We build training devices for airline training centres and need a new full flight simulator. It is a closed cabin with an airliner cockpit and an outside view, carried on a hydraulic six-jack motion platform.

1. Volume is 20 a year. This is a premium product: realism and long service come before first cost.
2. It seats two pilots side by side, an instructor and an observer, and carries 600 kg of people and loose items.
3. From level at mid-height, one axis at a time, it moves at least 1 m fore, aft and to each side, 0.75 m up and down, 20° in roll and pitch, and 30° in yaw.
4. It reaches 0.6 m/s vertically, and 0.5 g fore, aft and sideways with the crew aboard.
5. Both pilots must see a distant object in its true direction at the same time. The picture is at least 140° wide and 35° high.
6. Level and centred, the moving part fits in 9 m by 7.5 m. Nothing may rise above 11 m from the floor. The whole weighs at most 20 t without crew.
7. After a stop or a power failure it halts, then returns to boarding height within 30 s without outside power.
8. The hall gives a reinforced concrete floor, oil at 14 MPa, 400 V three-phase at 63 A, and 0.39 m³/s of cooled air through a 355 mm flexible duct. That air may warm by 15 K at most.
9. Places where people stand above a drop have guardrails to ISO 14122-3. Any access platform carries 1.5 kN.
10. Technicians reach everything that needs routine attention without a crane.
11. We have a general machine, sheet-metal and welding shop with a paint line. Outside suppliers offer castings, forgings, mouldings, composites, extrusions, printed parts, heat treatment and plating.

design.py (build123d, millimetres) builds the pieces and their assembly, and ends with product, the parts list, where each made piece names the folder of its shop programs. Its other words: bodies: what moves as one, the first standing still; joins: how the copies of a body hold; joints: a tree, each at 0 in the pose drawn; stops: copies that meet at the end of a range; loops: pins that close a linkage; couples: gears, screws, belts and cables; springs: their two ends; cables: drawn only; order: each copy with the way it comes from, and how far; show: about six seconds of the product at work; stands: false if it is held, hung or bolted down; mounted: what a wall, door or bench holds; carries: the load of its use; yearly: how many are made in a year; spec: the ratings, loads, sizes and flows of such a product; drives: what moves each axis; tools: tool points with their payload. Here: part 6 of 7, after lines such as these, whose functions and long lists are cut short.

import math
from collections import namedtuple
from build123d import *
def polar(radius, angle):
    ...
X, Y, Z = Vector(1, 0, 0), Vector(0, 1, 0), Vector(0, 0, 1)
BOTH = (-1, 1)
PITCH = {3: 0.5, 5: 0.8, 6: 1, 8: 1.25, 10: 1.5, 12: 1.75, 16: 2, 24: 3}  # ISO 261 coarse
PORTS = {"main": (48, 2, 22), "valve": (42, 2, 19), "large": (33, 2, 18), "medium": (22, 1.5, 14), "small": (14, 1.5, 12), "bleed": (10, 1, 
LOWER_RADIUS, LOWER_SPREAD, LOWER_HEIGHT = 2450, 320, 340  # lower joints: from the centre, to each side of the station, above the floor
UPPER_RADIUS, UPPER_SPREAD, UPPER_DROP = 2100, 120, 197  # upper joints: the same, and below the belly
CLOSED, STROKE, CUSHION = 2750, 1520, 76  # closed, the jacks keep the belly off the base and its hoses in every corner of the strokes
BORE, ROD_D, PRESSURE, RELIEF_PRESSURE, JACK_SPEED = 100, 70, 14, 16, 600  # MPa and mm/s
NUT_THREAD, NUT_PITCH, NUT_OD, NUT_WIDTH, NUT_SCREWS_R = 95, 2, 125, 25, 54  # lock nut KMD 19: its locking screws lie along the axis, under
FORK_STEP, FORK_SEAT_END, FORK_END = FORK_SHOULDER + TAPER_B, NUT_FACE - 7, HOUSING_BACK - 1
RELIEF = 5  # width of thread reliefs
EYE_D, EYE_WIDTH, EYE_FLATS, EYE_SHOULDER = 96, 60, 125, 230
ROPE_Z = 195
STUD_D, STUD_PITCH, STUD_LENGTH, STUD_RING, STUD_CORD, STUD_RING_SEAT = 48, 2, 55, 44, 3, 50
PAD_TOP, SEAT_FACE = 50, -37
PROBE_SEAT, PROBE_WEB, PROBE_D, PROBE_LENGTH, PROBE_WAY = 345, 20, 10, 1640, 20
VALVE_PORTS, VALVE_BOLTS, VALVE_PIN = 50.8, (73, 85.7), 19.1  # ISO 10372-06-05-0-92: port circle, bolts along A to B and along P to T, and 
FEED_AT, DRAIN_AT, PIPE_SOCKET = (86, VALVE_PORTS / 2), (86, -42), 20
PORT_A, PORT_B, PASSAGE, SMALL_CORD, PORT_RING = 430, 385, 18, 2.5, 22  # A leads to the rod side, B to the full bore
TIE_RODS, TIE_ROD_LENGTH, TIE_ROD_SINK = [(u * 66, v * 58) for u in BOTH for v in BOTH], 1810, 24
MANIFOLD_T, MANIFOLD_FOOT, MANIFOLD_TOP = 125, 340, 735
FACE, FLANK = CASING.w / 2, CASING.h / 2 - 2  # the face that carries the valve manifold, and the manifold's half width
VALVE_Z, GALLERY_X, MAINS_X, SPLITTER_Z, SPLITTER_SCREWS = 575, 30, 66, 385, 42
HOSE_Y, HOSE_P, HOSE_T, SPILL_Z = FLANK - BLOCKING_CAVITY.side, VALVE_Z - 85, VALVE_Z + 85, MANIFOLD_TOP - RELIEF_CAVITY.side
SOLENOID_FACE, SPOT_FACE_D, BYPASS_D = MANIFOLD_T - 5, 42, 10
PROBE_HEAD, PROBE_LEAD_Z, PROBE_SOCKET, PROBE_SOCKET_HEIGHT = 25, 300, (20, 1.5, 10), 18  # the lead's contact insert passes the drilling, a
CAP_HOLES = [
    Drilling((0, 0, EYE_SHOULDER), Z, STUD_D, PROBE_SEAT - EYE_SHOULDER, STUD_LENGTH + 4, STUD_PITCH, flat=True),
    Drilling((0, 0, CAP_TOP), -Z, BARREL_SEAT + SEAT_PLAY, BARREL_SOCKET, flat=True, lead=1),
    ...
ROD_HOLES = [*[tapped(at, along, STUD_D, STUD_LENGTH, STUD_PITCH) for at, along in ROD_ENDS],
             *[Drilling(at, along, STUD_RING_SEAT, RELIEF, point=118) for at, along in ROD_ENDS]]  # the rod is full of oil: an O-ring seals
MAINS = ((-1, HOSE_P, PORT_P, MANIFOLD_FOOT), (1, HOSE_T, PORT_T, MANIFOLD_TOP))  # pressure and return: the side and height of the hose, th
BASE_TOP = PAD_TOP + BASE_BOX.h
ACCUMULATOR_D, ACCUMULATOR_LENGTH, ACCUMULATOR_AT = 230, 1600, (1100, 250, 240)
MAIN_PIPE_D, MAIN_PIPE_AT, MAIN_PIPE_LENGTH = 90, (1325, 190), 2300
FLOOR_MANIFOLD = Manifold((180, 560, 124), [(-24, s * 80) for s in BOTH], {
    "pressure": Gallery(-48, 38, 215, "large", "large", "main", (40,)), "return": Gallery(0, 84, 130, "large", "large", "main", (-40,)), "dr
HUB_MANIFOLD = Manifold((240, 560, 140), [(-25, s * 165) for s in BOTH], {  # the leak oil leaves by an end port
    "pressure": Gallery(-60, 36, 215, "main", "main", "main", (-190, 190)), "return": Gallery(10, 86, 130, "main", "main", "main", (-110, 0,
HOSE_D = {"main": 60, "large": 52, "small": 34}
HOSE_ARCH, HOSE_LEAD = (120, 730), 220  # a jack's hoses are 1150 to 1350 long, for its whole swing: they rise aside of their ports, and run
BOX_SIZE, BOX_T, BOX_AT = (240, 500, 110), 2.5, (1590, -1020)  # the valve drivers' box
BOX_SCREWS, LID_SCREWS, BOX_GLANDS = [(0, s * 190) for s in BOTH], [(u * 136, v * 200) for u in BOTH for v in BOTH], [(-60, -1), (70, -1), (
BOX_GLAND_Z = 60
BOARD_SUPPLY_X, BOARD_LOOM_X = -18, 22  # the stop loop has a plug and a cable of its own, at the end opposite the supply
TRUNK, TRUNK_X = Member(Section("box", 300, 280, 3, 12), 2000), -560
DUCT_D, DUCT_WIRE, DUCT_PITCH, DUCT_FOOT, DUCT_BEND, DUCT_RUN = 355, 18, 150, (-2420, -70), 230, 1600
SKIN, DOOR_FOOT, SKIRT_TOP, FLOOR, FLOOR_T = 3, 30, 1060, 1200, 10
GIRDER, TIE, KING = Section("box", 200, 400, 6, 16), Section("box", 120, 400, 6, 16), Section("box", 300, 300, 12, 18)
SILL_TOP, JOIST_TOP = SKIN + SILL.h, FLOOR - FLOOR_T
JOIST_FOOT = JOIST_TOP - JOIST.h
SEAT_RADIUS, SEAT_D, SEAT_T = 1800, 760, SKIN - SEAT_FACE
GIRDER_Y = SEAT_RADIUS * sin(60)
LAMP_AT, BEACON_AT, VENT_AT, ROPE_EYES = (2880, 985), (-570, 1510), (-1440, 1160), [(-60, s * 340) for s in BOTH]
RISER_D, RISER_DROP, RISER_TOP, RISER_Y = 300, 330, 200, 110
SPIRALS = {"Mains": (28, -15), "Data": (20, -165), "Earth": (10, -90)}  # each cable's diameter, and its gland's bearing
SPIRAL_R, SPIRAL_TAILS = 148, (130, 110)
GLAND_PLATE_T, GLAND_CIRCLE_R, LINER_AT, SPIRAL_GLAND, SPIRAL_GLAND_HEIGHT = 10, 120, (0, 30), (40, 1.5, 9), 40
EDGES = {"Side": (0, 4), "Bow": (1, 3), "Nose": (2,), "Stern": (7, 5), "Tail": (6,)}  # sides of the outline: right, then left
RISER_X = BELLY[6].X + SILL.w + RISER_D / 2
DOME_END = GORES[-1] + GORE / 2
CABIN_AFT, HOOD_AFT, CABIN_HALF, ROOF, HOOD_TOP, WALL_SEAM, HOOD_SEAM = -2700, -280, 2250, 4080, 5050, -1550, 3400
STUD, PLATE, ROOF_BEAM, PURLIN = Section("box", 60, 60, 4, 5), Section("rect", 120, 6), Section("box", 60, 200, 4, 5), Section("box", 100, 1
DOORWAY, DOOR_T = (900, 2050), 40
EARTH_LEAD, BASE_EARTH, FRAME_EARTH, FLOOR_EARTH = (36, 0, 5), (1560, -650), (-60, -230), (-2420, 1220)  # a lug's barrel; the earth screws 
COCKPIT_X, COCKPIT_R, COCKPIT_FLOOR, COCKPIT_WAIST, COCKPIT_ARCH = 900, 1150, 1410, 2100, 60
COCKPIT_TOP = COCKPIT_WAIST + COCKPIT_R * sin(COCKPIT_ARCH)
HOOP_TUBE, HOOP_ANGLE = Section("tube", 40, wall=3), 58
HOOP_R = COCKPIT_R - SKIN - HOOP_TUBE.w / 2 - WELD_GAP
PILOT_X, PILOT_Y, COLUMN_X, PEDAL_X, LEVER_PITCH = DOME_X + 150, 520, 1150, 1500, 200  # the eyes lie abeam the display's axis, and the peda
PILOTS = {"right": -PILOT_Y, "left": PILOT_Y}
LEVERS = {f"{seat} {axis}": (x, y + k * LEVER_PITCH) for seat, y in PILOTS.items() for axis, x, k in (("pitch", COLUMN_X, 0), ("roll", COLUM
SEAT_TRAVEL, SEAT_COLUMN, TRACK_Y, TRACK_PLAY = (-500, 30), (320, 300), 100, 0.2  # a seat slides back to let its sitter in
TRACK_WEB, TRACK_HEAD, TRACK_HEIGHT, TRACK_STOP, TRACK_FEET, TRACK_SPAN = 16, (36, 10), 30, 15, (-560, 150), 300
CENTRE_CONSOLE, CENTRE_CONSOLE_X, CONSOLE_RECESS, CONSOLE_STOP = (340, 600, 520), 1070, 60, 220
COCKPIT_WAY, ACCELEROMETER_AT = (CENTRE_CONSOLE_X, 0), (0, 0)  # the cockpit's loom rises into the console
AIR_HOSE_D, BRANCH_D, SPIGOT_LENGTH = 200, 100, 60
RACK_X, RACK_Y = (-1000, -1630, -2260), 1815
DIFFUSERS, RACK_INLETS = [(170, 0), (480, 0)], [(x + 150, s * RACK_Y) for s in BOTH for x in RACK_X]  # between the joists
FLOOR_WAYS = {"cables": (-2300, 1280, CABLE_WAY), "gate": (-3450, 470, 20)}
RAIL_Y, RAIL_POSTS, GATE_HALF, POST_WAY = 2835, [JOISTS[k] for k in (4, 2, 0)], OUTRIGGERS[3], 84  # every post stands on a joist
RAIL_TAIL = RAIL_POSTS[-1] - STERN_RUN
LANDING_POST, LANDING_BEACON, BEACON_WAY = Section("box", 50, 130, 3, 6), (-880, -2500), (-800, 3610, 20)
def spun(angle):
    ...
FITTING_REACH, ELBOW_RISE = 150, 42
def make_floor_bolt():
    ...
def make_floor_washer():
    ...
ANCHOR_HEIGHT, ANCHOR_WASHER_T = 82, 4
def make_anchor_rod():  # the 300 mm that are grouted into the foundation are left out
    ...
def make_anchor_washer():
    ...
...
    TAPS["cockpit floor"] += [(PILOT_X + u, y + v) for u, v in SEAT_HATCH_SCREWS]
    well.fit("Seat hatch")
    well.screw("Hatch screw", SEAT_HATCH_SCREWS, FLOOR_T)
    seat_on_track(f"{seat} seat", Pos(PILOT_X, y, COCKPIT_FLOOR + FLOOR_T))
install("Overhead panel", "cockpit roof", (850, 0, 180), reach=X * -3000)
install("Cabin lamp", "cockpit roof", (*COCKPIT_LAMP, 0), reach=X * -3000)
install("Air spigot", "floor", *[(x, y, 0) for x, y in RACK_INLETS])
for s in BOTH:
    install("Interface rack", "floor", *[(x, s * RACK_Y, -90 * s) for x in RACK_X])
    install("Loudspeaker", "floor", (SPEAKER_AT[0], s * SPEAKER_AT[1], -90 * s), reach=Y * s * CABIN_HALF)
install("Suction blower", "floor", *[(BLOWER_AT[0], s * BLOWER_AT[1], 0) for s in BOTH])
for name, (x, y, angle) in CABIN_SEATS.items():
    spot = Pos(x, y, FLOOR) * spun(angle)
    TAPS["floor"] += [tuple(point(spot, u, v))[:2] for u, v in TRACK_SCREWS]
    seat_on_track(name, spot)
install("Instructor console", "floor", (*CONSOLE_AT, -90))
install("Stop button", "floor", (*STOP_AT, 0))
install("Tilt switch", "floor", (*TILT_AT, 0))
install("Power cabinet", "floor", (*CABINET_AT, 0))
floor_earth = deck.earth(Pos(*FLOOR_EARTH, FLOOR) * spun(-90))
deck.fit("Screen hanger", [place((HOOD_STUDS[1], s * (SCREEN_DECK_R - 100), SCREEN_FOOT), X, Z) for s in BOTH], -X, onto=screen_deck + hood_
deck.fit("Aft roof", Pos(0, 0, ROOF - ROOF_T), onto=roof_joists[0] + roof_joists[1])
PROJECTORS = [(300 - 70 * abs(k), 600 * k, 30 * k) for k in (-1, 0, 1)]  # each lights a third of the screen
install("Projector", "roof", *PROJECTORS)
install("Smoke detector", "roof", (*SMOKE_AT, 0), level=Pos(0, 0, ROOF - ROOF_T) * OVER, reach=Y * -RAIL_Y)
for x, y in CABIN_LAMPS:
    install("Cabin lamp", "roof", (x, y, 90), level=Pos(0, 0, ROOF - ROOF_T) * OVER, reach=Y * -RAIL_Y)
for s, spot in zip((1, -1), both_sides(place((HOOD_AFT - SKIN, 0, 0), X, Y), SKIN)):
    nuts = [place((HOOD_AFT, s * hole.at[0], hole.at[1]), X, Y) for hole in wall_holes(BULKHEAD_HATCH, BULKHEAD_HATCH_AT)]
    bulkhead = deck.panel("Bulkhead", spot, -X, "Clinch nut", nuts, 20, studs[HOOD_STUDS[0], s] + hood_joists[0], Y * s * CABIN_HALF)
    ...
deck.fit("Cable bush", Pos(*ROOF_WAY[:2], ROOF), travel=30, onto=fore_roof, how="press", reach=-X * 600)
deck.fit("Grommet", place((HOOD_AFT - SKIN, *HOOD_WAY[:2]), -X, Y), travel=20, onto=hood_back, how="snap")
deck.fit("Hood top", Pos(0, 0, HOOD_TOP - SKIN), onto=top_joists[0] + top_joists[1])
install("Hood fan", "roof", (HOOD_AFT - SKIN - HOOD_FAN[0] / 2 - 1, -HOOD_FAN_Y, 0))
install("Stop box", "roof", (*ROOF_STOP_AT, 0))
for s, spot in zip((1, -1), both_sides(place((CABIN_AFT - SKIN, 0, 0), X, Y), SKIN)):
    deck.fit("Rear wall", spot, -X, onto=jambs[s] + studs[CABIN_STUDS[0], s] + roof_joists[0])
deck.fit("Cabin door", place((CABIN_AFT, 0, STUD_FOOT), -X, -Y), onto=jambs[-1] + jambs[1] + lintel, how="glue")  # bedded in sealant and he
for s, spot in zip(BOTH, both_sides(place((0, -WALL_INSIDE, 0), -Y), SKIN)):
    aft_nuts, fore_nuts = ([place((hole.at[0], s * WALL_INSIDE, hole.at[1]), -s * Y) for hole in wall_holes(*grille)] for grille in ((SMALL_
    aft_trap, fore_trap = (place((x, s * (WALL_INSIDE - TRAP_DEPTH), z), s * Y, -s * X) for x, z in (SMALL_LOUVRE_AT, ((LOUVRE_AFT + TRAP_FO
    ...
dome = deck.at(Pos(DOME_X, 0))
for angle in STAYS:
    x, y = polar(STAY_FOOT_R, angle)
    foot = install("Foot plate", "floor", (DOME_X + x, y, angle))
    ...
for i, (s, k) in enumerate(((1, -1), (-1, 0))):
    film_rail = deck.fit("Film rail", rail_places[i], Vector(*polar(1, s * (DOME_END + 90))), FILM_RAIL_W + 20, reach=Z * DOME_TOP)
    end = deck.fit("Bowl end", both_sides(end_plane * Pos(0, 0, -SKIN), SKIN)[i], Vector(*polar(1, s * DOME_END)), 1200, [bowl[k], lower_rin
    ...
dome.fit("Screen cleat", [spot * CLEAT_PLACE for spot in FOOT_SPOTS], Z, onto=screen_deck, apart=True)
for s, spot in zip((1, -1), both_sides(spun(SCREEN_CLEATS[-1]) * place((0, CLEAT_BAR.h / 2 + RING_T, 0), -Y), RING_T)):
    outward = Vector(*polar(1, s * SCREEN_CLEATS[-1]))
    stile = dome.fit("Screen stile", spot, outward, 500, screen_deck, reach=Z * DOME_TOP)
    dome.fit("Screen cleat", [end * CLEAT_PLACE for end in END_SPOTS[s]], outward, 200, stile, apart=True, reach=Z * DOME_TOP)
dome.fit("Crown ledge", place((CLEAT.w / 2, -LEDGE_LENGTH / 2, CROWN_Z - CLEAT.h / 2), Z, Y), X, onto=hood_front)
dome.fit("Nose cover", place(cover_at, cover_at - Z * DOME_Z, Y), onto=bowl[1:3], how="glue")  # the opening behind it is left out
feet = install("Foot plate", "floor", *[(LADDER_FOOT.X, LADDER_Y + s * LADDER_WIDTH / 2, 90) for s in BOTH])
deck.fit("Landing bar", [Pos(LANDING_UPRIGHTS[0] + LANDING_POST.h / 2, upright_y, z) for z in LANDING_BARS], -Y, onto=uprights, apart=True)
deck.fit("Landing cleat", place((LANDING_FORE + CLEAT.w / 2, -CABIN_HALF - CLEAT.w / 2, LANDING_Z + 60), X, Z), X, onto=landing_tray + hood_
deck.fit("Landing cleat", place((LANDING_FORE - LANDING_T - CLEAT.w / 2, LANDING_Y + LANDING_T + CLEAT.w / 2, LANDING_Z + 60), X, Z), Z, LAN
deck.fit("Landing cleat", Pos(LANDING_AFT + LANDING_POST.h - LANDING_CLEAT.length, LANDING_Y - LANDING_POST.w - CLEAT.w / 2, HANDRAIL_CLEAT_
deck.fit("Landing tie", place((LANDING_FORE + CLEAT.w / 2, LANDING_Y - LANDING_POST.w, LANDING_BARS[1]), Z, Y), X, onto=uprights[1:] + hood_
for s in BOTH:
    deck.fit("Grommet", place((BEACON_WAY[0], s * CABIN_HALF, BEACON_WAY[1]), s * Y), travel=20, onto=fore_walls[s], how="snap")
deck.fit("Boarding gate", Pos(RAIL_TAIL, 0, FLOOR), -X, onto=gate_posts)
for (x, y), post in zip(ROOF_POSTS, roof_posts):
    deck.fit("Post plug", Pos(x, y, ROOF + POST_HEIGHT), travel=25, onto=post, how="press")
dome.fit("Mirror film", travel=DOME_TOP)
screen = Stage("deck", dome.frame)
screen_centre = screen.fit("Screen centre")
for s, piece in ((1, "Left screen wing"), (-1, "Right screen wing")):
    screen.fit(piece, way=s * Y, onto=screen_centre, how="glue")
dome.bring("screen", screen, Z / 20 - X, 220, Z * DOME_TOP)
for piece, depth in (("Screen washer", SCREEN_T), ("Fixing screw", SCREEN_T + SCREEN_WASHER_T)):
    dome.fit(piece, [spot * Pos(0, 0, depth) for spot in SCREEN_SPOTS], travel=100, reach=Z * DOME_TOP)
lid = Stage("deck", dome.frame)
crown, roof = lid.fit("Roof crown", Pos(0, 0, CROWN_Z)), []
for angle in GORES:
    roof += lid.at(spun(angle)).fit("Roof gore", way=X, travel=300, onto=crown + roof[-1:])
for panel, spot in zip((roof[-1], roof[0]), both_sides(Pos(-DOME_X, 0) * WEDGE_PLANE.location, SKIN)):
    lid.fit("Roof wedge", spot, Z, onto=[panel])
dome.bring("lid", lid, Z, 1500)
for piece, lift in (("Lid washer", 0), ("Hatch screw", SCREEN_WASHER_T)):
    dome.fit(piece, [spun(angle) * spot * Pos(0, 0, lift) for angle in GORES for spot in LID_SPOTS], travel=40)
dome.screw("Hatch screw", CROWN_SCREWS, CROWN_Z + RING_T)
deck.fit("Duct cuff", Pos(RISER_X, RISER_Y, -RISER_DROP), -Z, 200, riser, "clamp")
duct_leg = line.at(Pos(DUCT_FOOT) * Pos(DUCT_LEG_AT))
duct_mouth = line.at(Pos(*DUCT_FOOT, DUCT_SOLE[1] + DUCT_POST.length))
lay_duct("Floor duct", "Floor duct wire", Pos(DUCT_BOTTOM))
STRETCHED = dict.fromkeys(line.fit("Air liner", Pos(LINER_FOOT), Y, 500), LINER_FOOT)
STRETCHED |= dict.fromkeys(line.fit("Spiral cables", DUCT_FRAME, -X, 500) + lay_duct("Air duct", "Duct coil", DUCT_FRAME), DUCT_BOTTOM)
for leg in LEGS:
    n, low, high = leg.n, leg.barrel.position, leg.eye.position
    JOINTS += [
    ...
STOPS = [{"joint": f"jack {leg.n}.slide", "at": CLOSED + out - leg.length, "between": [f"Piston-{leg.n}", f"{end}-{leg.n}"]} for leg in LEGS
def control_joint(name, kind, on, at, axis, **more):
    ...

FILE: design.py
for axis, (x, y) in LEVERS.items():  # each loader swings its lever 12 degrees each way
    ram, lever = f"{axis} ram", f"{axis} lever"
    control_joint(ram, "slide", "deck", (x - LOADER_REACH + RAM_TAIL, y, FLOOR + LOADER_AXIS), X, range=[-LOADER_STROKE, LOADER_STROKE])
    control_joint(lever, "hinge", "deck", (x, y, COCKPIT_FLOOR + AXLE_Z), Y)
    LOOPS.append({"between": [lever, ram], "type": "slot", "at": point(DECK, x, y, FLOOR + LOADER_AXIS), "axis": direction(DECK, Y), "along": direction(DECK, Z)})
    STOPS += [{"joint": ram, "at": s * LOADER_STROKE, "between": loaders[axis][::-1]} for s in BOTH]
    DRIVES.append({"joint": ram, "by": loaders[axis], "rated": 2000, "peak": 5000, "speed": 150, "brake": False})
for name, (spot, pair) in SEATS.items():
    control_joint(name, "slide", "deck", point(spot, 0, TRACK_Y, TRACK_HEIGHT - TRACK_HEAD[1] / 2), direction(spot, X), range=SEAT_TRAVEL, holds_by=pair)
    STOPS += [{"joint": name, "at": end, "between": pair[::-1]} for end in SEAT_TRAVEL]
for seat, y in PILOTS.items():  # push-pull cables tie the wheel to its lever, and one pedal to the other
    control_joint(f"{seat} wheel", "hinge", f"{seat} pitch lever", (COLUMN_X, y, COCKPIT_FLOOR + WHEEL_Z), X)
    control_joint(f"{seat} second pedal", "hinge", "deck", (PEDAL_X, y + PEDAL_Y, COCKPIT_FLOOR + AXLE_Z), Y)
    wheel, roll, second, rudder = (deck.at(Pos(x, y, COCKPIT_FLOOR), f"{seat} {body}") for x, body in ((COLUMN_X, "wheel"), (COLUMN_X, "roll lever"), (PEDAL_X, "second pedal"), (PEDAL_X, "rudder lever")))
    cable(6, BLACK, wheel.via((COLUMN_D / 2 + 6, 15, WHEEL_Z), -Z), roll.via((70, LEVER_PITCH / 2, 300)), roll.via((10, LEVER_PITCH, AXLE_Z + 15 * WHEEL_RATIO), -X))
    cable(6, BLACK, rudder.via((35, -PEDAL_Y, 100), X), deck.via((PEDAL_X + 130, y, COCKPIT_FLOOR + 100), Y), second.via((35, PEDAL_Y, 100), -X))
    COUPLES += [{"follows": a.body, "drive": b.body, "ratio": ratio, "cable": True} for a, b, ratio in ((wheel, roll, WHEEL_RATIO), (second, rudder, -1))]


def flight(surge=0, sway=0, heave=0, roll=0, pitch=0, yaw=0):
    """The six jacks' travel from the pose as drawn to a pose of the deck, which is measured from level at mid-stroke. The controls follow."""
    plan = point(spun(60), UPPER_RADIUS, -UPPER_SPREAD, 0) - Vector(LOWER_RADIUS, LOWER_SPREAD)
    level = LOWER_HEIGHT + math.sqrt((CLOSED + STROKE / 2) ** 2 - plan.length**2) + UPPER_DROP
    pose = Pos(surge, sway, level + heave) * spun(yaw) * Rot(0, -pitch, 0) * Rot(roll, 0, 0)
    travel = {f"jack {leg.n}.slide": round((point(pose * spun(leg.upper), UPPER_RADIUS, -leg.side * UPPER_SPREAD, -UPPER_DROP) - leg.barrel.position).length - leg.length) for leg in LEGS}
    return travel | {f"{seat} {axis} ram": 2 * angle for seat in PILOTS for axis, angle in (("pitch", pitch), ("roll", -roll), ("rudder", yaw))}


def flown(*poses):
    """Through these poses and back, each move as long as the busiest jack needs to ease up to its speed and down again."""
    start = dict.fromkeys(poses[0], 0)
    return [{"move": to, "seconds": math.ceil(5 * math.pi * max(abs(to[joint] - last[joint]) for joint in to) / JACK_SPEED) / 10} for last, to in zip([start, *poses], [*poses, start])]


# ================================================================ Hoses and cables

TOP_OF_FITTING = FLOOR_MANIFOLD.size[2] + FITTING_REACH
SOCKET_X, MOUTH_X = (FACE + MANIFOLD_T + height for height in (SPLITTER_HEIGHT, FITTING_REACH))

for leg in LEGS:
    barrel, corner, side, s = line.at(leg.barrel, f"barrel {leg.n}"), corner_manifold(leg.station), line.at(spun(leg.upper)), leg.side
    mouths = {"pressure": (MOUTH_X, -HOSE_Y, HOSE_P), "return": (MOUTH_X, HOSE_Y, HOSE_T), "drain": (MOUTH_X, DRAIN_AT[1], PORT_A)}
    for name, oil in FLOOR_MANIFOLD.galleries.items():
        cable(HOSE_D[oil.top], HOSE_GREEN, corner.via((oil.x, s * oil.y, TOP_OF_FITTING), Z), corner.via((oil.x, s * (oil.y + HOSE_ARCH[0]), HOSE_ARCH[1])),
              barrel.via(Vector(mouths[name]) + X * HOSE_LEAD - Z * HOSE_LEAD / 3), barrel.via(mouths[name], -X))

    def socket(y, row):
        return barrel.via((SOCKET_X, y, SPLITTER_Z + SOCKET_PITCH * row), X)

    gallery = FACE + GALLERY_X
    plug_x, solenoid = FACE + MANIFOLD_T + VALVE_PLUG[2], FACE + SOLENOID_FACE + SOLENOID_HEIGHT
    cable(6, BLACK, socket(20, 1), barrel.via((325, 65, 430)), barrel.via((plug_x, 125, 530)), barrel.via((plug_x, VALVE_PLUG[1], VALVE_Z), -Y))
    cable(6, BLACK, socket(0, 1), barrel.via((370, 20, 440)), barrel.via((solenoid, VALVE_PORTS / 2, HOSE_P), -X))
    cable(6, BLACK, socket(0, 0), barrel.via((395, 15, 430)), barrel.via((400, -5, 590)), barrel.via((solenoid, -VALVE_PORTS / 2, HOSE_T), -X))
    for u, z, _, _ in MAINS:
        cable(6, BLACK, socket(20 * u, 0), barrel.via((315, 90 * u, SPLITTER_Z)), barrel.via((230, 215 * u, z - 50)), barrel.via((FACE + MAINS_X, u * (FLANK + SOLENOID_HEIGHT), z), -u * Y))
    cable(6, BLACK, socket(0, -1), barrel.via((315, 0, 332)), barrel.via((270, 0, PROBE_LEAD_Z), -X), barrel.via((FACE + PROBE_SOCKET_HEIGHT, 0, PROBE_LEAD_Z), -X))
    cable(4, BLACK, barrel.via((FACE - PROBE_SOCKET[2], 0, PROBE_LEAD_Z), -X), barrel.via((20, 0, PROBE_LEAD_Z), -X), barrel.via((0, 0, PROBE_SEAT - PROBE_HEAD), Z))
    for u in BOTH:
        cable(6, BLACK, socket(20 * u, -1), barrel.via((330, 25 * u, 300)), barrel.via((210, 25 * u, 215)), barrel.via((gallery, u * VALVE_PORTS / 2, MANIFOLD_FOOT - TRANSDUCER_HEIGHT), Z))
    gland_x, gland_z = BOX_AT[0] + BOX_GLANDS[1][0], BASE_TOP + BOX_GLAND_Z
    run = [] if s > 0 else [side.via((1740, y, BASE_TOP + 14), -Y) for y in (1250, -400)]
    cable(12, BLACK, socket(-20, 1), barrel.via((385, 0, 350)), barrel.via((330, 220 * s, 310)), barrel.via((80, 310 * s, 310)), *run,
          side.via((gland_x, BOX_AT[1] - s * 330, gland_z), s * Y), side.via((gland_x, BOX_AT[1] - s * 220, gland_z), s * Y), side.via((BOX_AT[0] + BOARD_LOOM_X, BOX_AT[1] - s * 82, BASE_TOP + 20), s * Y))
    station = deck.at(spun(leg.upper))  # the safety rope, from the rod's eye to the seat plate
    outward = Y * math.copysign(1, direction(leg.eye, Y).dot(direction(station.frame, -s * Y)))
    cable(16, BLACK, line.at(leg.eye, f"rod {leg.n}").via((-EYE_D / 2 - 33, 0, ROPE_Z), outward), station.via((2100, -s * 520, -380)), station.via((1900, -s * 640, -440)), station.via((1800, -s * 680, -220)),
          station.via((SEAT_RADIUS + ROPE_EYES[1][0], -s * ROPE_EYES[1][1], SEAT_FACE - 33), s * Y))


def hub_port(name, s, top):
    oil = HUB_MANIFOLD.galleries[name]
    if not top:
        return hub.via((oil.x, s * (HUB_MANIFOLD.size[1] / 2 + FITTING_REACH), oil.z), s * Y)
    way = {"pressure": s * Y, "return": X, "drain": Z}[name]
    return hub.via(Vector(oil.x, s * oil.y, HUB_MANIFOLD.size[2] + ELBOW_RISE * (name != "drain")) + way * FITTING_REACH, way)


def into_corner(angle, name):
    corner, oil = corner_manifold(angle), FLOOR_MANIFOLD.galleries[name]
    return corner.via((-800, *oil.inlets, oil.z + 5), X), corner.via((-FLOOR_MANIFOLD.size[0] / 2 - FITTING_REACH, *oil.inlets, oil.z), X)


# From the hub, for each side of the base: the port's side, whether it is a top port, and points on the way
HUB_RUNS = {
    60: {"pressure": (1, True, [(300, 620, 250), (650, 280, 250)]), "return": (1, True, [(700, 60, 130)]), "drain": (-1, False, [(450, -620, 60), (1300, -150, 60)])},
    180: {"pressure": (1, False, [(-150, 680, 230), (-560, 650, 360)]), "return": (1, False, [(-100, 1000, 60), (-450, 1180, 200)]), "drain": (1, True, [(-100, 600, 440), (-650, 1250, 330)])},
    300: {"pressure": (-1, True, [(-130, -760, 230)]), "return": (-1, True, [(400, -420, 260), (-100, -760, 350)]), "drain": (-1, True, [(-100, -600, 440), (-650, -1250, 330)])},
}
for angle, runs in HUB_RUNS.items():
    side = line.at(spun(angle))
    start = {name: [hub_port(name, s, top), *map(line.via, points)] for name, (s, top, points) in runs.items()}
    x, y, z = ACCUMULATOR_AT[0], ACCUMULATOR_AT[1] - SAFETY_BLOCK, ACCUMULATOR_AT[2]
    main_end = MAIN_PIPE_LENGTH / 2 + PIPE_END_T + FITTING_REACH
    large, small = HOSE_D["main"], HOSE_D["small"]
    cable(large, BLACK, *start["pressure"], side.via((x - 110, y, z), X))
    cable(large, BLACK, side.via((x, y - 110, z), -Y), side.via((x - 20, -1450, 120)), *into_corner(angle - 60, "pressure"))
    cable(large, BLACK, *start["return"], side.via((820, -1380, 300)), side.via((1100, -1580, 260)), side.via((MAIN_PIPE_AT[0], -main_end, MAIN_PIPE_AT[1]), Y))
    cable(large, BLACK, side.via((MAIN_PIPE_AT[0], main_end, MAIN_PIPE_AT[1]), Y), *into_corner(angle + 60, "return"))
    cable(small, BLACK, *start["drain"], *into_corner(angle - 60, "drain"))
    gland_x, gland_z, u = BOX_AT[0] + BOX_GLANDS[0][0], BASE_TOP + BOX_GLAND_Z, 1 if angle == 180 else -1
    approach = [line.via((200, -900, 30))] if angle == 60 else []
    cable(14, BLACK, side.via((BOX_AT[0] + BOARD_SUPPLY_X, BOX_AT[1] - 82, BASE_TOP + 22), -Y), side.via((gland_x, BOX_AT[1] - 220, gland_z), -Y), side.via((gland_x, BOX_AT[1] - 320, gland_z), -Y),
          side.via((1300, -1500, 380)), side.via((850, -1250, 380)), *approach, line.via((TRUNK_X + angle / 3 - 60, u * (TRUNK.length / 2 + 60), 80), -u * Y), line.via((TRUNK_X + angle / 3 - 60, u * 700, 12), -u * Y))
    loop_x = BOX_AT[0] + BOX_GLANDS[3][0]
    cable(10, BLACK, side.via((BOX_AT[0] + BOARD_SUPPLY_X, BOX_AT[1] + 82, BASE_TOP + 22), Y), side.via((BOX_AT[0], BOX_AT[1] + 135, BASE_TOP + 55), Z), side.via((loop_x, BOX_AT[1] + 70, BASE_TOP + 88), -Y),
          side.via((loop_x, BOX_AT[1] - 220, gland_z), -Y), side.via((loop_x, BOX_AT[1] - 320, gland_z), -Y), side.via((1300, -1520, 400)), side.via((850, -1270, 400)), *[line.via((200, -920, 30))] * len(approach),
          line.via((TRUNK_X + angle / 3 - 60, u * (TRUNK.length / 2 + 60), 100), -u * Y), line.via((TRUNK_X + angle / 3 - 60, u * 700, 30), -u * Y))
cable(6, BLACK, base_stop.via((-STOP_BOX[0] / 2, 0, 35), -X), line.via((-1340, 500, 320)), line.via((-950, 950, 400)), line.via((TRUNK_X - 100, TRUNK.length / 2 + 60, 70), -Y), line.via((TRUNK_X - 100, 700, 12), -Y))
dump_valve = line.at(PLACES["Dump valve"][0])
cable(HOSE_D["main"], BLACK, hub_port("pressure", -1, False), line.via((-250, -1000, 60)), line.via((-650, -1330, 60)), dump_valve.via(DUMP_PORT, Y))
cable(HOSE_D["main"], BLACK, hub_port("return", -1, False), line.via((500, -700, 130)), line.via((1400, 0, 300)), return_vessel.via((-100, 330, 170)), return_vessel.via((-100, 50, 120), -Y))

CABINET_SIDE = CABINET_AT[1] + POWER_CABINET[1] / 2


def along_floor_duct(x, y):
    """From the duct's open end, round the elbow, and up to a hole of the gland plate."""
    elbow = [line.at(Pos(DUCT_BOTTOM + Y * DUCT_BEND) * Rot(angle, 0, 0) * Pos(0, -DUCT_BEND)) for angle in (90, 45)]
    return [elbow[0].via((x, y, -DUCT_RUN), Z), *[section.via((x, y, 0), Z) for section in (*elbow, duct_mouth)]]


for k, (name, (x, y)) in enumerate(SPIRAL_WAYS.items()):  # each spiral's two straight tails
    d, coil = SPIRALS[name][0], polar(SPIRAL_R, SPIRALS[name][1])
    way_x, way_y = FLOOR_WAYS["cables"][0] + 30 * (k - 1), FLOOR_WAYS["cables"][1]
    cable(d, BLACK, *along_floor_duct(x, y), duct_mouth.via((x, y, GLAND_PLATE_T + SPIRAL_GLAND_HEIGHT), Z), line.at(DUCT_FRAME).via((*coil, SPIRAL_TAILS[0])))
    cable(d, BLACK, line.at(DUCT_FRAME, "deck").via((*coil, DUCT_LENGTH - SPIRAL_TAILS[1])), *[riser_top.via((x, y, z), Z) for z in (30 - AIR_RISER.length, GLAND_PLATE_T + SPIRAL_GLAND_HEIGHT)],
          deck.via((RISER_X + 200 + x, RISER_Y + 100 + y, 750)), deck.via((way_x - 100, way_y - 250, 900)), *[deck.via((way_x, way_y, FLOOR + z), Z) for z in (-110, 120)], deck.via((way_x, CABINET_SIDE, FLOOR + 300), -Y))
cable(AIR_HOSE_D, "aluminium", *along_floor_duct(*LINER_AT), line.via(DUCT_BOTTOM, Z))
air_in, *air_out = (distributor.at(mouth) for mouth in (AIR_INLET, *AIR_OUTLETS))
cable(AIR_HOSE_D, "aluminium", riser_top.via(-Z * AIR_RISER.length, Z), riser_top.via((*LINER_AT, GLAND_PLATE_T), Z), deck.via((-2350, 620, 450)), deck.via((-1800, 700, 470), X), deck.via((-1330, 330, 800)),
      air_in.via(Z * SPIGOT_LENGTH, -Z))
for outlet, (x, y) in zip(air_out, RACK_INLETS + DIFFUSERS):  # the racks' hoses pass between the ties and the girders
    s, low = math.copysign(1, y), JOIST_FOOT - GIRDER.h - 75
    on_the_way = [deck.via((0.6 * x - 200, s * 950, low + 15)), deck.via((x, s * (GIRDER_Y + 60), low), s * Y), deck.via((x, y + s * 45, low + 260))] if y else [outlet.via(Z * (x + 50), Z)]
    cable(BRANCH_D, "aluminium", outlet.via(Z * SPIGOT_LENGTH, Z), *on_the_way, deck.via((x, y, JOIST_TOP - SPIGOT_LENGTH), Z))


def deck_cable(d, *points):
    cable(d, BLACK, *map(deck.via, points))


cabinet_top, rack_top, rack_side = (*CABINET_AT, FLOOR + POWER_CABINET[2]), FLOOR + RACK[2], RACK_X[0] + RACK[1] / 2


def through_bulkhead(s, lane, drop=0):
    """From the top of the foremost rack into the display's room."""
    y, z = s * BULKHEAD_WAY[0] + lane, BULKHEAD_WAY[1] - drop
    return [(RACK_X[0] + 100, s * RACK_Y + lane, rack_top), (RACK_X[0] + 200, y + s * 150, z - 300), *[(HOOD_AFT + dx, y, z) for dx in (-200, -70, 50)]]


def into_hood(lane, aft=0):
    return [*through_bulkhead(1, lane, -aft), *[(ROOF_WAY[0] - aft, ROOF_WAY[1] + lane, ROOF + dz) for dz in (-750, -400, 100)]]


def under_cockpit(s, y, z):
    """From the side of the foremost rack in between the cockpit's bearers."""
    return [(x, v, FLOOR + z) for x, v in ((rack_side, s * 1600), (-480, s * 1480), (-400, s * 1100), (-380, y + s * 110), (-230, y))]


for s in BOTH:
    over = [(-2370, 1200, 2600)] if s > 0 else [(-2370, 700, 3300), (-2370, 0, 3600), (-2370, -1200, 3300)]
    deck_cable(24, cabinet_top, *over, (RACK_X[-1] - 100, s * (RACK_Y - 100), rack_top + 300), (RACK_X[-1] - 100, s * RACK_Y, rack_top))
    for x0, x1 in zip(RACK_X, RACK_X[1:]):  # the bus, from rack to rack
        deck_cable(20, (x0 - 150, s * RACK_Y, rack_top), ((x0 + x1) / 2, s * RACK_Y, rack_top + 130), (x1 + 150, s * RACK_Y, rack_top))
    for k, (x, y) in enumerate(lever for lever in LEVERS.values() if lever[1] * s > 0):
        deck_cable(10, *under_cockpit(s, s * 560, 20 + 15 * k), (200, s * 560, FLOOR + 20 + 15 * k), (330, y, FLOOR + LOADER_AXIS), (x - LOADER_REACH - 90, y, FLOOR + LOADER_AXIS))
    deck_cable(8, *through_bulkhead(s, -10, 35), (100, s * SPEAKER_AT[1], 2600), (SPEAKER_AT[0], s * SPEAKER_AT[1], FLOOR + 480))
    deck_cable(8, *through_bulkhead(s, 10, 35), (-50, s * 1650, 2600), (BLOWER_AT[0] - 70, s * BLOWER_AT[1], FLOOR + BLOWER_HEIGHT - 50))
    bowl_end = dome.at(spun(s * DOME_END))
    cable(SUCTION_WAY[2], BLACK, deck.via((BLOWER_AT[0], s * BLOWER_AT[1], FLOOR + BLOWER_HEIGHT), Z), deck.via((600, s * 2080, SUCTION_WAY[1])),
          *[bowl_end.via((SUCTION_WAY[0], s * y, SUCTION_WAY[1]), -s * Y) for y in (60, -30)])
for k, (x, y, _) in enumerate(PROJECTORS):
    deck_cable(16, *into_hood(25 * (k - 1)), (-50, 1250, ROOF + 380), (x - 100, y + 150, ROOF + 380), (x - 50, y, ROOF + PROJECTOR[2]))
deck_cable(8, *into_hood(-10, 30), (-180, 1200, ROOF + 480), (-180, -1700, ROOF + 450), (HOOD_AFT - 20, -HOOD_FAN_Y, ROOF + HOOD_FAN[2] / 2))
deck_cable(6, *into_hood(10, 30), (-160, 1300, ROOF + 150), (-160, HOOD_WAY[0] + 200, HOOD_WAY[1] + 20), *[(x, *HOOD_WAY[:2]) for x in (HOOD_AFT + 50, HOOD_AFT, ROOF_STOP_AT[0] + STOP_BOX[0] / 2)])
deck_cable(12, (CABINET_AT[0] + POWER_CABINET[0] / 2, CABINET_AT[1], FLOOR + 100), (-1800, CABINET_AT[1], FLOOR + 20), (CONSOLE_AT[0] - 450, CABINET_AT[1], FLOOR + 100))
deck_cable(8, (CONSOLE_AT[0] + 350, CONSOLE_AT[1] - 50, FLOOR + 40), (STOP_AT[0], STOP_AT[1] + 20, FLOOR + 40))
cable(6, BLACK, pilots_stop.via((STOP_BOX[0] / 2, 0, 35), X), pilots_stop.via((STOP_BOX[0], 0, 0), -Z))
deck_cable(6, (CABINET_AT[0] + POWER_CABINET[0] / 2, CABINET_SIDE - 50, FLOOR + 25), (TILT_AT[0] - 100, TILT_AT[1] - 100, FLOOR + 20), (TILT_AT[0] - 35, TILT_AT[1], FLOOR + 20))
deck_cable(6, cabinet_top, (-2100, 700, 3600), (-1450, 450, 3820), (SMOKE_AT[0] - 50, 0, ROOF - 30))
deck_cable(6, cabinet_top, (-2480, 650, 3100), (CABIN_AFT + STUD.w, 380, STUD_FOOT + DOORWAY[1] - 20))
LOOM_Y = 150  # beside the diffusers
deck_cable(24, *under_cockpit(1, LOOM_Y, 80), *[(x, LOOM_Y, FLOOR + 80) for x in (-50, 600)], (COCKPIT_WAY[0] - 120, 20, FLOOR + 70), *[(*COCKPIT_WAY, COCKPIT_FLOOR + z) for z in (-30, CONSOLE_RECESS)])
deck_cable(20, (CENTRE_CONSOLE_X + CENTRE_CONSOLE[1] / 2, 120, COCKPIT_FLOOR + 300), (1470, 120, COCKPIT_FLOOR + 350), (1500, 120, COCKPIT_FLOOR + 480))  # on from the console to the instrument panel
up_the_post = [(COCKPIT_X + x, 0, COCKPIT_WAIST + z) for x, z in (polar(HOOP_R - 35, angle) for angle in (10, 22, 34, 46, HOOP_ANGLE))]
deck_cable(12, (1630, 0, COCKPIT_FLOOR + 600), (1900, 0, COCKPIT_FLOOR + 640), *up_the_post, (1200, 0, COCKPIT_TOP - 30))  # and to the overhead panel
deck_cable(8, (500, 0, COCKPIT_TOP - 20), (COCKPIT_LAMP[0] + CABIN_LAMP[0] / 2, COCKPIT_LAMP[1], COCKPIT_TOP - 20))
for x, y in CABIN_LAMPS:
    deck_cable(8, cabinet_top, (-2200, 720, 3500), (max(x - 400, -2150), y + 300, 3820), (x, y + 180, ROOF - 60), (x, y + CABIN_LAMP[0] / 2, ROOF - 30))
deck_cable(6, *under_cockpit(-1, ACCELEROMETER_AT[1], 10), (ACCELEROMETER_AT[0] - 40, ACCELEROMETER_AT[1], FLOOR + 30))
deck_cable(6, cabinet_top, (-2250, 750, 3400), (-1950, 350, 3750), (-1200, -1500, 3750), *[(BEACON_WAY[0], y - CABIN_HALF, BEACON_WAY[1]) for y in (100, 0, -60)], (LANDING_BEACON[0] + 45, LANDING_BEACON[1] + 45, BEACON_WAY[1]))

def under_floor(k, *points, end=(), finish="white plastic"):
    """A lead from the power cabinet, down through the floor and between the ties and the girders."""
    x, y = FLOOR_WAYS["cables"][0] + 9 * k - 32, FLOOR_WAYS["cables"][1] - 35
    cable(6, finish, *map(deck.via, [(x, CABINET_SIDE, FLOOR + 120), (x, y - 60, FLOOR + 110), (x, y, FLOOR), (x, y, 800), *points]), *end)


for s in BOTH:
    under_floor(2 + s, (-2100, s * 900, 620), (-1600, s * 950, 620), (2400, s * LAMP_AT[1], 600), (LAMP_AT[0], s * LAMP_AT[1], 150), (LAMP_AT[0], s * LAMP_AT[1], 0))
    under_floor(2 + 2 * s, (-2100, s * 1000, 620), (-1600, s * 1150, 600), (BEACON_AT[0], s * BEACON_AT[1], 150), (BEACON_AT[0], s * BEACON_AT[1], 0))
under_floor(5, (-2100, -1100, 620), (-1600, -1900, 600), (2600, -1950, 500), end=[service_panel.via((0, 0, -15), Z)])
under_floor(6, (-1850, 700, 300), end=[frame_earth], finish=EARTH_GREEN)
under_floor(7, (-2600, 900, 750), *[(*FLOOR_WAYS["gate"][:2], z) for z in (1080, FLOOR, FLOOR + 150)], (RAIL_TAIL + 50, GATE_HALF, FLOOR + 650), (RAIL_TAIL + 20, GATE_SWITCH[1], FLOOR + GATE_SWITCH[2] + 20))
cable(6, EARTH_GREEN, deck.via((FLOOR_EARTH[0], CABINET_SIDE, FLOOR + 40), Y), floor_earth)
cable(6, EARTH_GREEN, line.via((TRUNK_X - 80, 700, 12), Y), line.via((TRUNK_X - 80, TRUNK.length / 2 + 60, 40), Y), line.via((-950, 1000, 380)), line.via((-1340, 680, 320)), base_earth)
cable(12, BLACK, dump_valve.via((310, 0, DUMP_PORT[2]), X), line.via((-900, -1300, 650)), line.via((TRUNK_X, -TRUNK.length / 2 - 100, 200), Y), line.via((TRUNK_X, -700, 12), Y))


# ================================================================ Pieces

S355, ALLOY, SHEET, PROFILE = "structural steel S355", "alloy steel 42CrMo4", "aluminium 5052-H32", "aluminium 6063-T6"
WHITE, SKIRT, BELLY_GREY, GREY, DARK, JACK_BLACK, PRIMER = "#e9e7de paint", "#c5d0d4 paint", "#c3c9c6 paint", "#9aa19e paint", "#4a4e50 paint", "#17181b paint", "#8a8f8c paint"


def thread(male, d, pitch, start, end):
    return {"male": male, "d": d, "pitch": pitch, "from": Vector(start), "to": Vector(end)}


def stud_thread(d, pitch, length):
    return [thread(True, d, pitch, (0, 0, 0), (0, 0, -length))]


def planned(holes):
    return [thread(False, hole.d, hole.pitch, hole.at, Vector(hole.at) + hole.along * hole.thread) for hole in holes if hole.thread]


def made(material, finish, *names, **more):
    return {name: {"folder": name.lower().replace(" ", "_"), "material": material, "finish": finish, **more} for name in names}


def unit(bought, kilograms, finish, material="steel", **more):
    return {"bought": bought, "grams": round(kilograms * 1000, 1), "finish": finish, "material": material, **more}


TAPER_BEARING, DUCT = "taper roller bearing 33020, 100 x 150 x 39", "concertina air duct 355 mm, 1.2 to 4.3 m, neoprene bellows on a spring-wire coil"
FLOOR_DUCT = "flexible air duct 355 mm x 2 m, neoprene on a wire helix"
PIECES = {
    **made(S355, GREY, "Corner pad", "Hub plate", "Base beam", "Sleeper", "Pipe saddle", "Foot block", "Cable trunk", "Bearing cover"),
    **made(S355, DARK, "Sole plate", "Bed plate", "Return main", "Pipe end", "Air riser", "Gland plate", "Duct post", "Duct foot"),
    **made("rubber NBR", "#3d4142 rubber", "Tread"),
    **made("rubber NBR", BLACK, "Casing gasket"),
    **made(S355, "#b9b68e paint", "Floor manifold", "Hub manifold"),
    **made("steel DC01", GREY, "Driver box", "Driver box lid"),
    **made("FR4", "green", "Valve driver board"),
    **made(ALLOY, JACK_BLACK, "Swivel fork", threads=[thread(True, NUT_THREAD, NUT_PITCH, Z * FORK_END, Z * (FORK_SEAT_END + RELIEF))]),
    **made(ALLOY, JACK_BLACK, "Jack eye", threads=[thread(True, STUD_D, STUD_PITCH, Z * (EYE_SHOULDER + STUD_LENGTH), Z * (EYE_SHOULDER + RELIEF))]),
    **made("case-hardening steel 16MnCr5", "ground steel", "Joint pin"),
    **made(S355, JACK_BLACK, "End cap", threads=planned(CAP_HOLES[:1])),
    **made(S355, JACK_BLACK, "Barrel", "Jack casing", "Jack head", "Feed pipe", "Drain pipe", "Valve manifold"),
    **made("steel C45", "chrome", "Rod", threads=planned(ROD_HOLES)),
    **made(ALLOY, "bright steel", "Piston", threads=[thread(True, STUD_D, STUD_PITCH, Z * (PISTON_SHOULDER + STUD_LENGTH), Z * (PISTON_SHOULDER + RELIEF))]),
    **made("phosphor bronze", "bronze", "Gland", "Piston facing"),
    **made("acetal (POM)", "white plastic", "Probe guide"),
    **made("phenolic laminate", "brown plastic", "Rod liner"),
    **made(S355, BELLY_GREY, "Pedestal", "Seat plate", *[f"{edge} sill" for edge in EDGES]),
    **made(S355, PRIMER, "King post", "King cap", "Tie beam", "Cross beam", "Main girder", "Cross girder", "Floor joist", "Nose outrigger", "Tail outrigger", "Side keeper", "Nose keeper"),
    **made(S355, DARK, "Side rib", "Nose rib"),
    **made(S355, WHITE, *[f"{edge} fascia" for edge in EDGES]),
    **made("steel DC01", SKIRT, "Bow facet", "Stern facet"),
    **made(SHEET, SKIRT, "Side door", "Nose door", "Tail door", "Latch plate"),
    **made(SHEET, BELLY_GREY, "Aft hatch", "Mid hatch", "Fore hatch", "Side hatch", "Belly strip", "Nose belly", "Tail belly"),
    **made(SHEET, GREY, "Tail floor", "Aft floor", "Mid floor", "Fore floor", "Nose floor", "Cockpit floor", "Seat hatch"),
    **made(SHEET, WHITE, "Bowl gore", "Roof gore", inside="black paint"),
    **made(SHEET, WHITE, "Plinth foot", "Plinth", "Bowl end", "Cheek", "Roof wedge", "Roof crown", "Foot plate", "Landing"),  # white on all faces, unlike the gores, which are black inside
    **made(SHEET, WHITE, "Aft wall", "Fore wall", "Rear wall", "Aft roof", "Fore roof", "Hood side", "Hood back", "Hood front", "Hood top", "Hood hatch"),
    **made(SHEET, DARK, "Lower mirror ring", "Upper mirror ring", "Screen deck", "Cockpit side", "Cockpit gore", "Cockpit roof"),
    **made(SHEET, "black paint", "Mirror rib", "Film rail", "Lower film clamp", "Upper film clamp", "Screen stile", "Bulkhead", "Bulkhead hatch", "Light trap", "Small light trap", "Louvre blank"),
    **made("acrylic", "white plastic", "Screen centre", "Left screen wing", "Right screen wing"),
    **made(PROFILE, WHITE, "Stay", "Stay knuckle", "Upper brace", "Lower brace", "Side sole", "Rear sole", "Cabin stud", "Hood stud", "Roof joist", "Hood joist", "Top joist", "Aft purlin", "Fore purlin", "Lintel"),
    **made("aluminium 6061-T6", WHITE, "Ladder stile", "Rung", "Handrail", "Roof post", *[f"{bay} {kind}" for bay in ROOF_BAYS for kind in ("rail", "toe plate")], "Landing upright", "Landing bar", "Landing cleat", "Landing tie"),
    **made(S355, WHITE, "Guard post", "End rail", "Side rail", "Aft rail", "Stern rail", "Tail rail"),
    **made("aluminium 6061-T4", WHITE, "Handrail arm"),
    **made(PROFILE, DARK, "Cockpit bearer", "Cockpit hoop", "Screen post", "Screen hanger", "Screen cleat", "Roof cleat", "Crown ledge", "Bowl tie"),
    "Block bolt": {"bought": "ISO4017 M24x65"},
    "Dowel": {"bought": "ISO2338 16x36"},
    "Fixing screw": {"bought": "ISO4762 M8x16"},
    "Gland screw": {"bought": "ISO4762 M10x30"},
    "Valve screw": {"bought": "ISO4762 M10x60"},
    "Manifold screw": {"bought": "ISO4762 M12x140"},
    "Floor manifold screw": {"bought": "ISO4762 M12x140"},
    "Tie rod": unit(f"threaded rod DIN 976 M16 x {TIE_ROD_LENGTH}, grade 10.9", 2.4, "blackened steel", ALLOY, threads=[thread(True, 16, PITCH[16], (0, 0, 0), Z * TIE_ROD_LENGTH)]),
    "Tie washer": {"bought": "ISO7089 M16"},
    "Tie nut": {"bought": "ISO4032 M16"},
    "Panel screw": {"bought": "ISO7380 M6x12"},
    "Floor screw": {"bought": "ISO10642 M6x16"},
    "Board screw": {"bought": "ISO7045 M3x6"},
    "Standoff": {"bought": "STANDOFF M3x10"},
    "Barrel ring": {"bought": "ORING 110x3.5", "material": "rubber NBR"},
    "Gland ring": {"bought": "ORING 94x3.5", "material": "rubber NBR"},
    "Gland nose ring": {"bought": "ORING 90x3.5", "material": "rubber NBR"},
    "Port ring": {"bought": "ORING 22x2.5", "material": "rubber NBR"},
    "Feed ring": {"bought": "ORING 25x2.5", "material": "rubber NBR"},
    "Drain ring": {"bought": "ORING 12x2.5", "material": "rubber NBR"},
    "Stud ring": {"bought": "ORING 44x3", "material": "rubber NBR"},
    "Floor bolt": {"bought": "ISO4017 M16x50"},
    "Floor washer": {"bought": "ISO7089 M16"},
    "Hub screw": {"bought": "ISO4762 M12x160"},
    "Anchor nut": {"bought": "ISO4032 M24"},
    "Anchor washer": {"bought": "ISO7089 M24"},
    "Anchor rod": unit("threaded anchor rod M24, grade 8.8", 0.29, "zinc steel", threads=[thread(True, 24, PITCH[24], Z * ANCHOR_HEIGHT, (0, 0, 0))]),
    "Grease nipple": unit("grease nipple DIN 71412 A, M6x1", 0.003, "zinc steel", threads=stud_thread(6, 1, 5.5)),
    "Clinch nut": {"bought": "CLINCH M6"},
    "Earth lug": unit("tubular cable lug 16 mm2, M8", 0.012, "tinned copper", "copper"),
    "Toothed washer": unit("toothed lock washer DIN 6797 A 8.4", 0.0006, "zinc steel", "spring steel"),
    "Cable bush": unit("rubber cable bush with flange, for a 120 mm hole", 0.04, BLACK, "rubber EPDM"),
    "Rope eye": unit("eye bolt DIN580 M16, 700 kg", 0.28, "zinc steel", threads=stud_thread(16, 2, 27)),
    "Door fastener": unit("slotted panel screw M8 x 16, head 30", 0.04, "blackened steel", threads=stud_thread(8, 1.25, 16)),
    "Cable gland": unit("brass cable gland M25 x 1.5, cable 10 to 17 mm, IP68", 0.073, "nickel-plated", "brass", threads=stud_thread(25, 1.5, 9)),
    "Gland nut": unit("hex lock nut M25x1.5", 0.007, "nickel-plated", "brass", threads=[thread(False, 25, 1.5, (0, 0, 0), (0, 0, 3.5))]),
    "Grommet": unit("push-in rubber grommet with tapered lip, 20 mm hole, bore 7, 3 mm panel", 0.003, BLACK, "rubber EPDM"),
    "Post plug": unit("tube end plug or cap, plug for tube 60 x 60 x 2-3", 0.019, "white plastic", "polyethylene"),
    "Rail plug": unit("tube end plug or cap, plug for tube dia. 34 x 2-3", 0.005, "white plastic", "polyethylene"),
    "Large plug": unit("screw plug DIN908 M33x2 with seal", 0.14, "zinc steel", threads=stud_thread(*PORTS["large"])),
    "Medium plug": unit("screw plug DIN908 M22x1.5 with seal", 0.055, "zinc steel", threads=stud_thread(*PORTS["medium"])),
    "Small plug": unit("screw plug DIN908 M14x1.5 with seal", 0.022, "zinc steel", threads=stud_thread(*PORTS["small"])),
    "Bleed plug": unit("screw plug DIN908 M10x1 with seal", 0.009, "zinc steel", threads=stud_thread(*PORTS["bleed"])),
    "Main hose end": unit("swaged hose end DN38 on stud coupling M48x2, 250 bar", 1.9, "zinc steel", threads=stud_thread(*PORTS["main"])),
    "Main hose elbow": unit("swaged hose elbow DN38 with swivel nut on stud coupling M48x2, 250 bar", 2.6, "zinc steel", threads=stud_thread(*PORTS["main"])),
    "Check valve": unit("check valve in a hose elbow DN38 with swivel nut, M48x2, 250 bar", 2.8, "zinc steel", threads=stud_thread(*PORTS["main"])),
    "Hose end": unit("swaged hose end DN32 on stud coupling M33x2, 250 bar", 1.4, "zinc steel", threads=stud_thread(*PORTS["large"])),
    "Drain hose end": unit("swaged hose end DN19 on stud coupling M14x1.5", 0.6, "zinc steel", threads=stud_thread(*PORTS["small"])),
    "Dump valve": unit("solenoid dump valve, normally closed, with hand override, on a return-line tee DN38, 24 V 30 W, with hose ends", 9, "black paint", threads=stud_thread(*PORTS["main"])),
    "Bearing cup": unit(TAPER_BEARING, 0.8, "ground steel", "bearing steel 100Cr6"),
    "Bearing cone": unit(TAPER_BEARING, 1.6, "ground steel", "bearing steel 100Cr6"),
    "Grease seal": unit("rotary shaft seal 115 x 150 x 12, nbr", 0.13, BLACK, "rubber NBR"),
    "Lock nut": unit("bearing lock nut KMD 19, M95 x 2, with axial locking screws", 0.9, "blackened steel", threads=[thread(False, NUT_THREAD, NUT_PITCH, (0, 0, 0), Z * NUT_WIDTH)]),
    "Needle bearing": unit("full-complement drawn cup needle bearing HN5020, 50 x 58 x 20", 0.085, "bright steel", "bearing steel 100Cr6"),
    "Pin seal": unit("rotary shaft seal 50 x 58 x 4, nbr", 0.005, BLACK, "rubber NBR"),
    "Thrust washer": unit("bronze thrust washer 50 x 74 x 2", 0.04, "bronze", "phosphor bronze"),
    "Circlip": unit("shaft circlip DIN 471 50 x 2, groove 47 x 2.15", 0.01, "blackened spring steel", "spring steel", flexible=True),
    "Rod seal": unit("hydraulic rod seal 70 x 85 x 10, low-friction polyurethane u-cup, 1 m/s", 0.018, "blue", "polyurethane rubber"),
    "Wiper": unit("rod wiper seal 70 x 78 x 5, nbr", 0.005, BLACK, "rubber NBR"),
    "Position probe": unit("magnetostrictive position sensor, embedded, 1550 mm, M18x1.5, 24 V 2 W", 1.1, "stainless steel", "stainless steel 316", threads=[thread(True, 18, 1.5, (0, 0, 0), Z * (PROBE_WEB - 2))]),
    "Probe socket": unit("M12 panel socket for the sensor's contact insert, M20x1.5, IP67", 0.03, "nickel-plated", "brass", threads=stud_thread(*PROBE_SOCKET)),
    "Probe magnet": unit("position ring magnet 33 x 13.5 x 8", 0.014, "black", "ferrite"),
    "Magnet spacer": unit("non-magnetic spacer 33 x 13.5 x 5 for a position magnet", 0.01, "aluminium", "aluminium"),
    "Servo valve": unit("two-stage servo valve ISO 10372 size 06, 230 l/min, 7.5 mA, with port seals", 3.5, "black paint", "aluminium"),
    "Blocking valve": unit("solenoid poppet cartridge valve, normally closed, tight both ways, 300 l/min, soft shift 0.5 s, ISO 7789 M42x2, 24 V 14 W", 1.2, "black paint", threads=stud_thread(*PORTS["valve"])),
    "Abort valve": unit("solenoid cartridge valve, normally open, with pressure-compensated flow regulator 30 to 60 l/min, soft shift, ISO 7789 M22x1.5, 24 V 14 W", 0.7, "black paint", threads=stud_thread(*PORTS["medium"])),
    "Homing valve": unit("solenoid cartridge valve, normally open, 40 l/min, soft shift, ISO 7789 M22x1.5, 24 V 14 W", 0.5, "black paint", threads=stud_thread(*PORTS["medium"])),
    "Relief valve": unit(f"direct-acting relief and anti-cavitation cartridge valve ISO 7789 M33x2, 300 l/min, {10 * RELIEF_PRESSURE} bar", 0.7, "zinc steel", threads=stud_thread(*PORTS["large"])),
    "Pressure transducer": unit("pressure transducer 250 bar, 4 to 20 mA, M22x1.5", 0.15, "stainless steel", "stainless steel 316", threads=stud_thread(*PORTS["medium"])),
    "Signal splitter": unit("passive M12 distribution box, 8 ways and trunk, IP67", 0.2, "black plastic", "PBT-GF30"),
    "Accumulator": unit("bladder accumulator 50 l, 330 bar, with safety block", 125, GREY),
    "Accumulator clamp": unit("accumulator band clamp 230 with foot", 2.5, "zinc steel"),
    "Return accumulator": unit("low-pressure accumulator 12 l, 40 bar, on its port bracket", 28, "#6f7573 paint"),
    "Air duct": unit(DUCT, 4.5, "#d59a1c rubber", "rubber CR"),
    "Duct coil": unit(DUCT, 3.5, "#3a2410 plastic", "spring steel"),
    "Duct cuff": unit("duct cuff 300 mm with band clamp", 0.9, BLACK, "rubber CR"),
    "Floor duct": unit(FLOOR_DUCT, 5, "#d59a1c rubber", "rubber CR"),
    "Floor duct wire": unit(FLOOR_DUCT, 4, "#3a2410 plastic", "PVC"),
    "Belly lamp": unit("twin work lamp, LED, 24 V 20 W", 1.6, BELLY_GREY, "aluminium"),
    "Warning beacon": unit("motion warning beacon, LED, 24 V 6 W", 0.6, "#3a2320 plastic", "PC"),
    "Belly vent": unit("vent grille 420 x 160", 0.9, GREY, "aluminium"),
    "Service panel": unit("interphone panel with two sockets and key switch, self-adhesive", 0.3, DARK, "aluminium"),
    "Louvre": unit("ventilation louvre 1650 x 1150", 16, "black paint", "aluminium"),
    "Small louvre": unit("ventilation louvre 500 x 680", 3.5, "black paint", "aluminium"),
    "Cabin door": unit("door set 900 x 2050 with lock and interlock switch", 42, WHITE, "aluminium"),
    "Nose cover": unit("inspection cover 460 x 400 with catch", 4, WHITE, "aluminium"),
    **{name: unit("flight deck seat with harness, on slide tracks with a spring-loaded lock", kilograms, finish, "aluminium") for name, kilograms, finish in (("Crew seat", 52, "#39424f fabric"), ("Seat track", 5, "aluminium"))},
    "Instrument panel": unit("airliner main instrument panel with glareshield, six displays", 190, DARK, "aluminium"),
    "Centre console": unit("airliner centre pedestal with throttle quadrant", 130, DARK, "aluminium", threads=planned(CONSOLE_HOLES)),
    "Overhead panel": unit("airliner overhead panel", 55, DARK, "aluminium"),
    **{name: unit("airliner control column with wheel, levers and foot", kilograms, "black paint") for name, kilograms in (("Column foot", 4), ("Control column", 8), ("Control wheel", 2.5), ("Roll lever", 1.5))},
    **{name: unit("airliner rudder pedal unit", kilograms, GREY) for name, kilograms in (("Pedal foot", 5), ("Right pedal", 5), ("Left pedal", 4))},
    **{name: unit("control loading linear actuator with load cell, 70 mm, 5 kN peak, 48 V 400 W", kilograms, "black paint") for name, kilograms in (("Control loader", 30.5), ("Loader ram", 1.5))},
    "Hatch screw": {"bought": "ISO4762 M8x20"},
    "Air diffuser": unit("floor diffuser 200 mm, with 100 mm spigot and hose clamp", 1.5, DARK, "aluminium"),
    "Air spigot": unit("flanged duct spigot 100 mm, with hose clamp", 0.35, "aluminium", "aluminium"),
    "Air distributor": unit("air plenum box with a gasketed flange, one 200 mm inlet, eight 100 mm outlets with dampers", 9, "aluminium", "aluminium"),
    "Cabin lamp": unit("dimmable LED bulkhead lamp, 230 V 12 W, maintained emergency type with a 3 h NiMH battery", 1.1, "white plastic", "PC"),
    "Mirror film": unit("metallised polyester mirror film, 0.025 mm", 0.7, "polished aluminium", "PET"),
    "Suction blower": unit("side-channel suction blower with regulator and film position sensor, 3 kPa, 230 V 200 W", 7, DARK, "aluminium"),
    "Screen washer": unit("large nylon washer 8.4 x 24 x 2", 0.001, "white plastic", "PA6"),
    "Lid washer": unit("large washer ISO 7093, 8.4 x 24 x 2", 0.006, "zinc steel"),
    "Interface rack": unit("19 inch interface rack 18 U with air plinth, card frames and supplies, 230 V 800 W", 140, GREY),
    "Instructor console": unit("instructor station with two touchscreens, 230 V 500 W", 160, DARK),
    "Power cabinet": unit("distribution cabinet 400 V 63 A with breakers, contactor and 24 V 20 A supply", 170, GREY),
    "Projector": unit("simulation projector with short-throw offset lens, 230 V 900 W", 60, "black paint", "aluminium"),
    "Hood fan": unit("filter fan unit 380 mm with finger guards, 230 V 120 W", 18, "black paint"),
    "Loudspeaker": unit("loudspeaker 12 inch, 8 ohm 200 W", 16, "black paint", "plywood"),
    "Accelerometer": unit("three-axis servo accelerometer 2 g", 0.8, "aluminium", "aluminium"),
    "Smoke detector": unit("optical smoke detector 24 V", 0.15, "white plastic", "ABS"),
    "Stop button": unit("emergency stop station on a column, 2 NC", 3, "#d9b310 paint"),
    "Stop box": unit("emergency stop station, lockable, 2 NC", 0.4, "#d9b310 paint", "PC"),
    "Tilt switch": unit("gyro-stabilised safety tilt switch, 2 NC, 24 V 2 W", 0.4, "aluminium", "aluminium"),
    "Boarding gate": unit("self-closing safety gate 700 mm with toe plate and locking switch, 2 NC", 12, WHITE),
    "Spiral gland": unit("brass cable gland M40 x 1.5 with strain-relief clamp, inserts for 10 to 28 mm", 0.25, "nickel-plated", "brass", threads=stud_thread(*SPIRAL_GLAND)),
    "Air liner": unit("concertina air hose 200 mm, 1.2 to 4.3 m", 3, BLACK, "rubber CR"),
    "Spiral cables": unit("set of PUR spiral cables, 5 x 16 mm2, 12 screened pairs and 16 mm2 earth, 0.9 to 4.1 m", 15, BLACK, "TPU"),
}


def copies(piece, shape):
    return [spot * shape for spot in PLACES[piece]]


if __name__ == "__main__":
    assembly = Compound(children=[
        *copies("Sole plate", make_sole_plate()),  # Sole plate
        *copies("Bed plate", make_bed_plate()),  # Bed plate
        *copies("Corner pad", make_corner_pad()),  # Corner pad
        *copies("Floor washer", make_floor_washer()),  # Floor washer
        *copies("Floor bolt", make_floor_bolt()),  # Floor bolt
        *copies("Anchor rod", make_anchor_rod()),  # Anchor rod
        *copies("Anchor washer", make_anchor_washer()),  # Anchor washer
        *copies("Anchor nut", make_anchor_nut()),  # Anchor nut
        *copies("Sleeper", make_sleeper()),  # Sleeper
        *copies("Base beam", make_base_beam()),  # Base beam
        *copies("Pipe saddle", make_pipe_saddle()),  # Pipe saddle
        *copies("Return main", make_return_main()),  # Return main
        *copies("Pipe end", make_pipe_end()),  # Pipe end
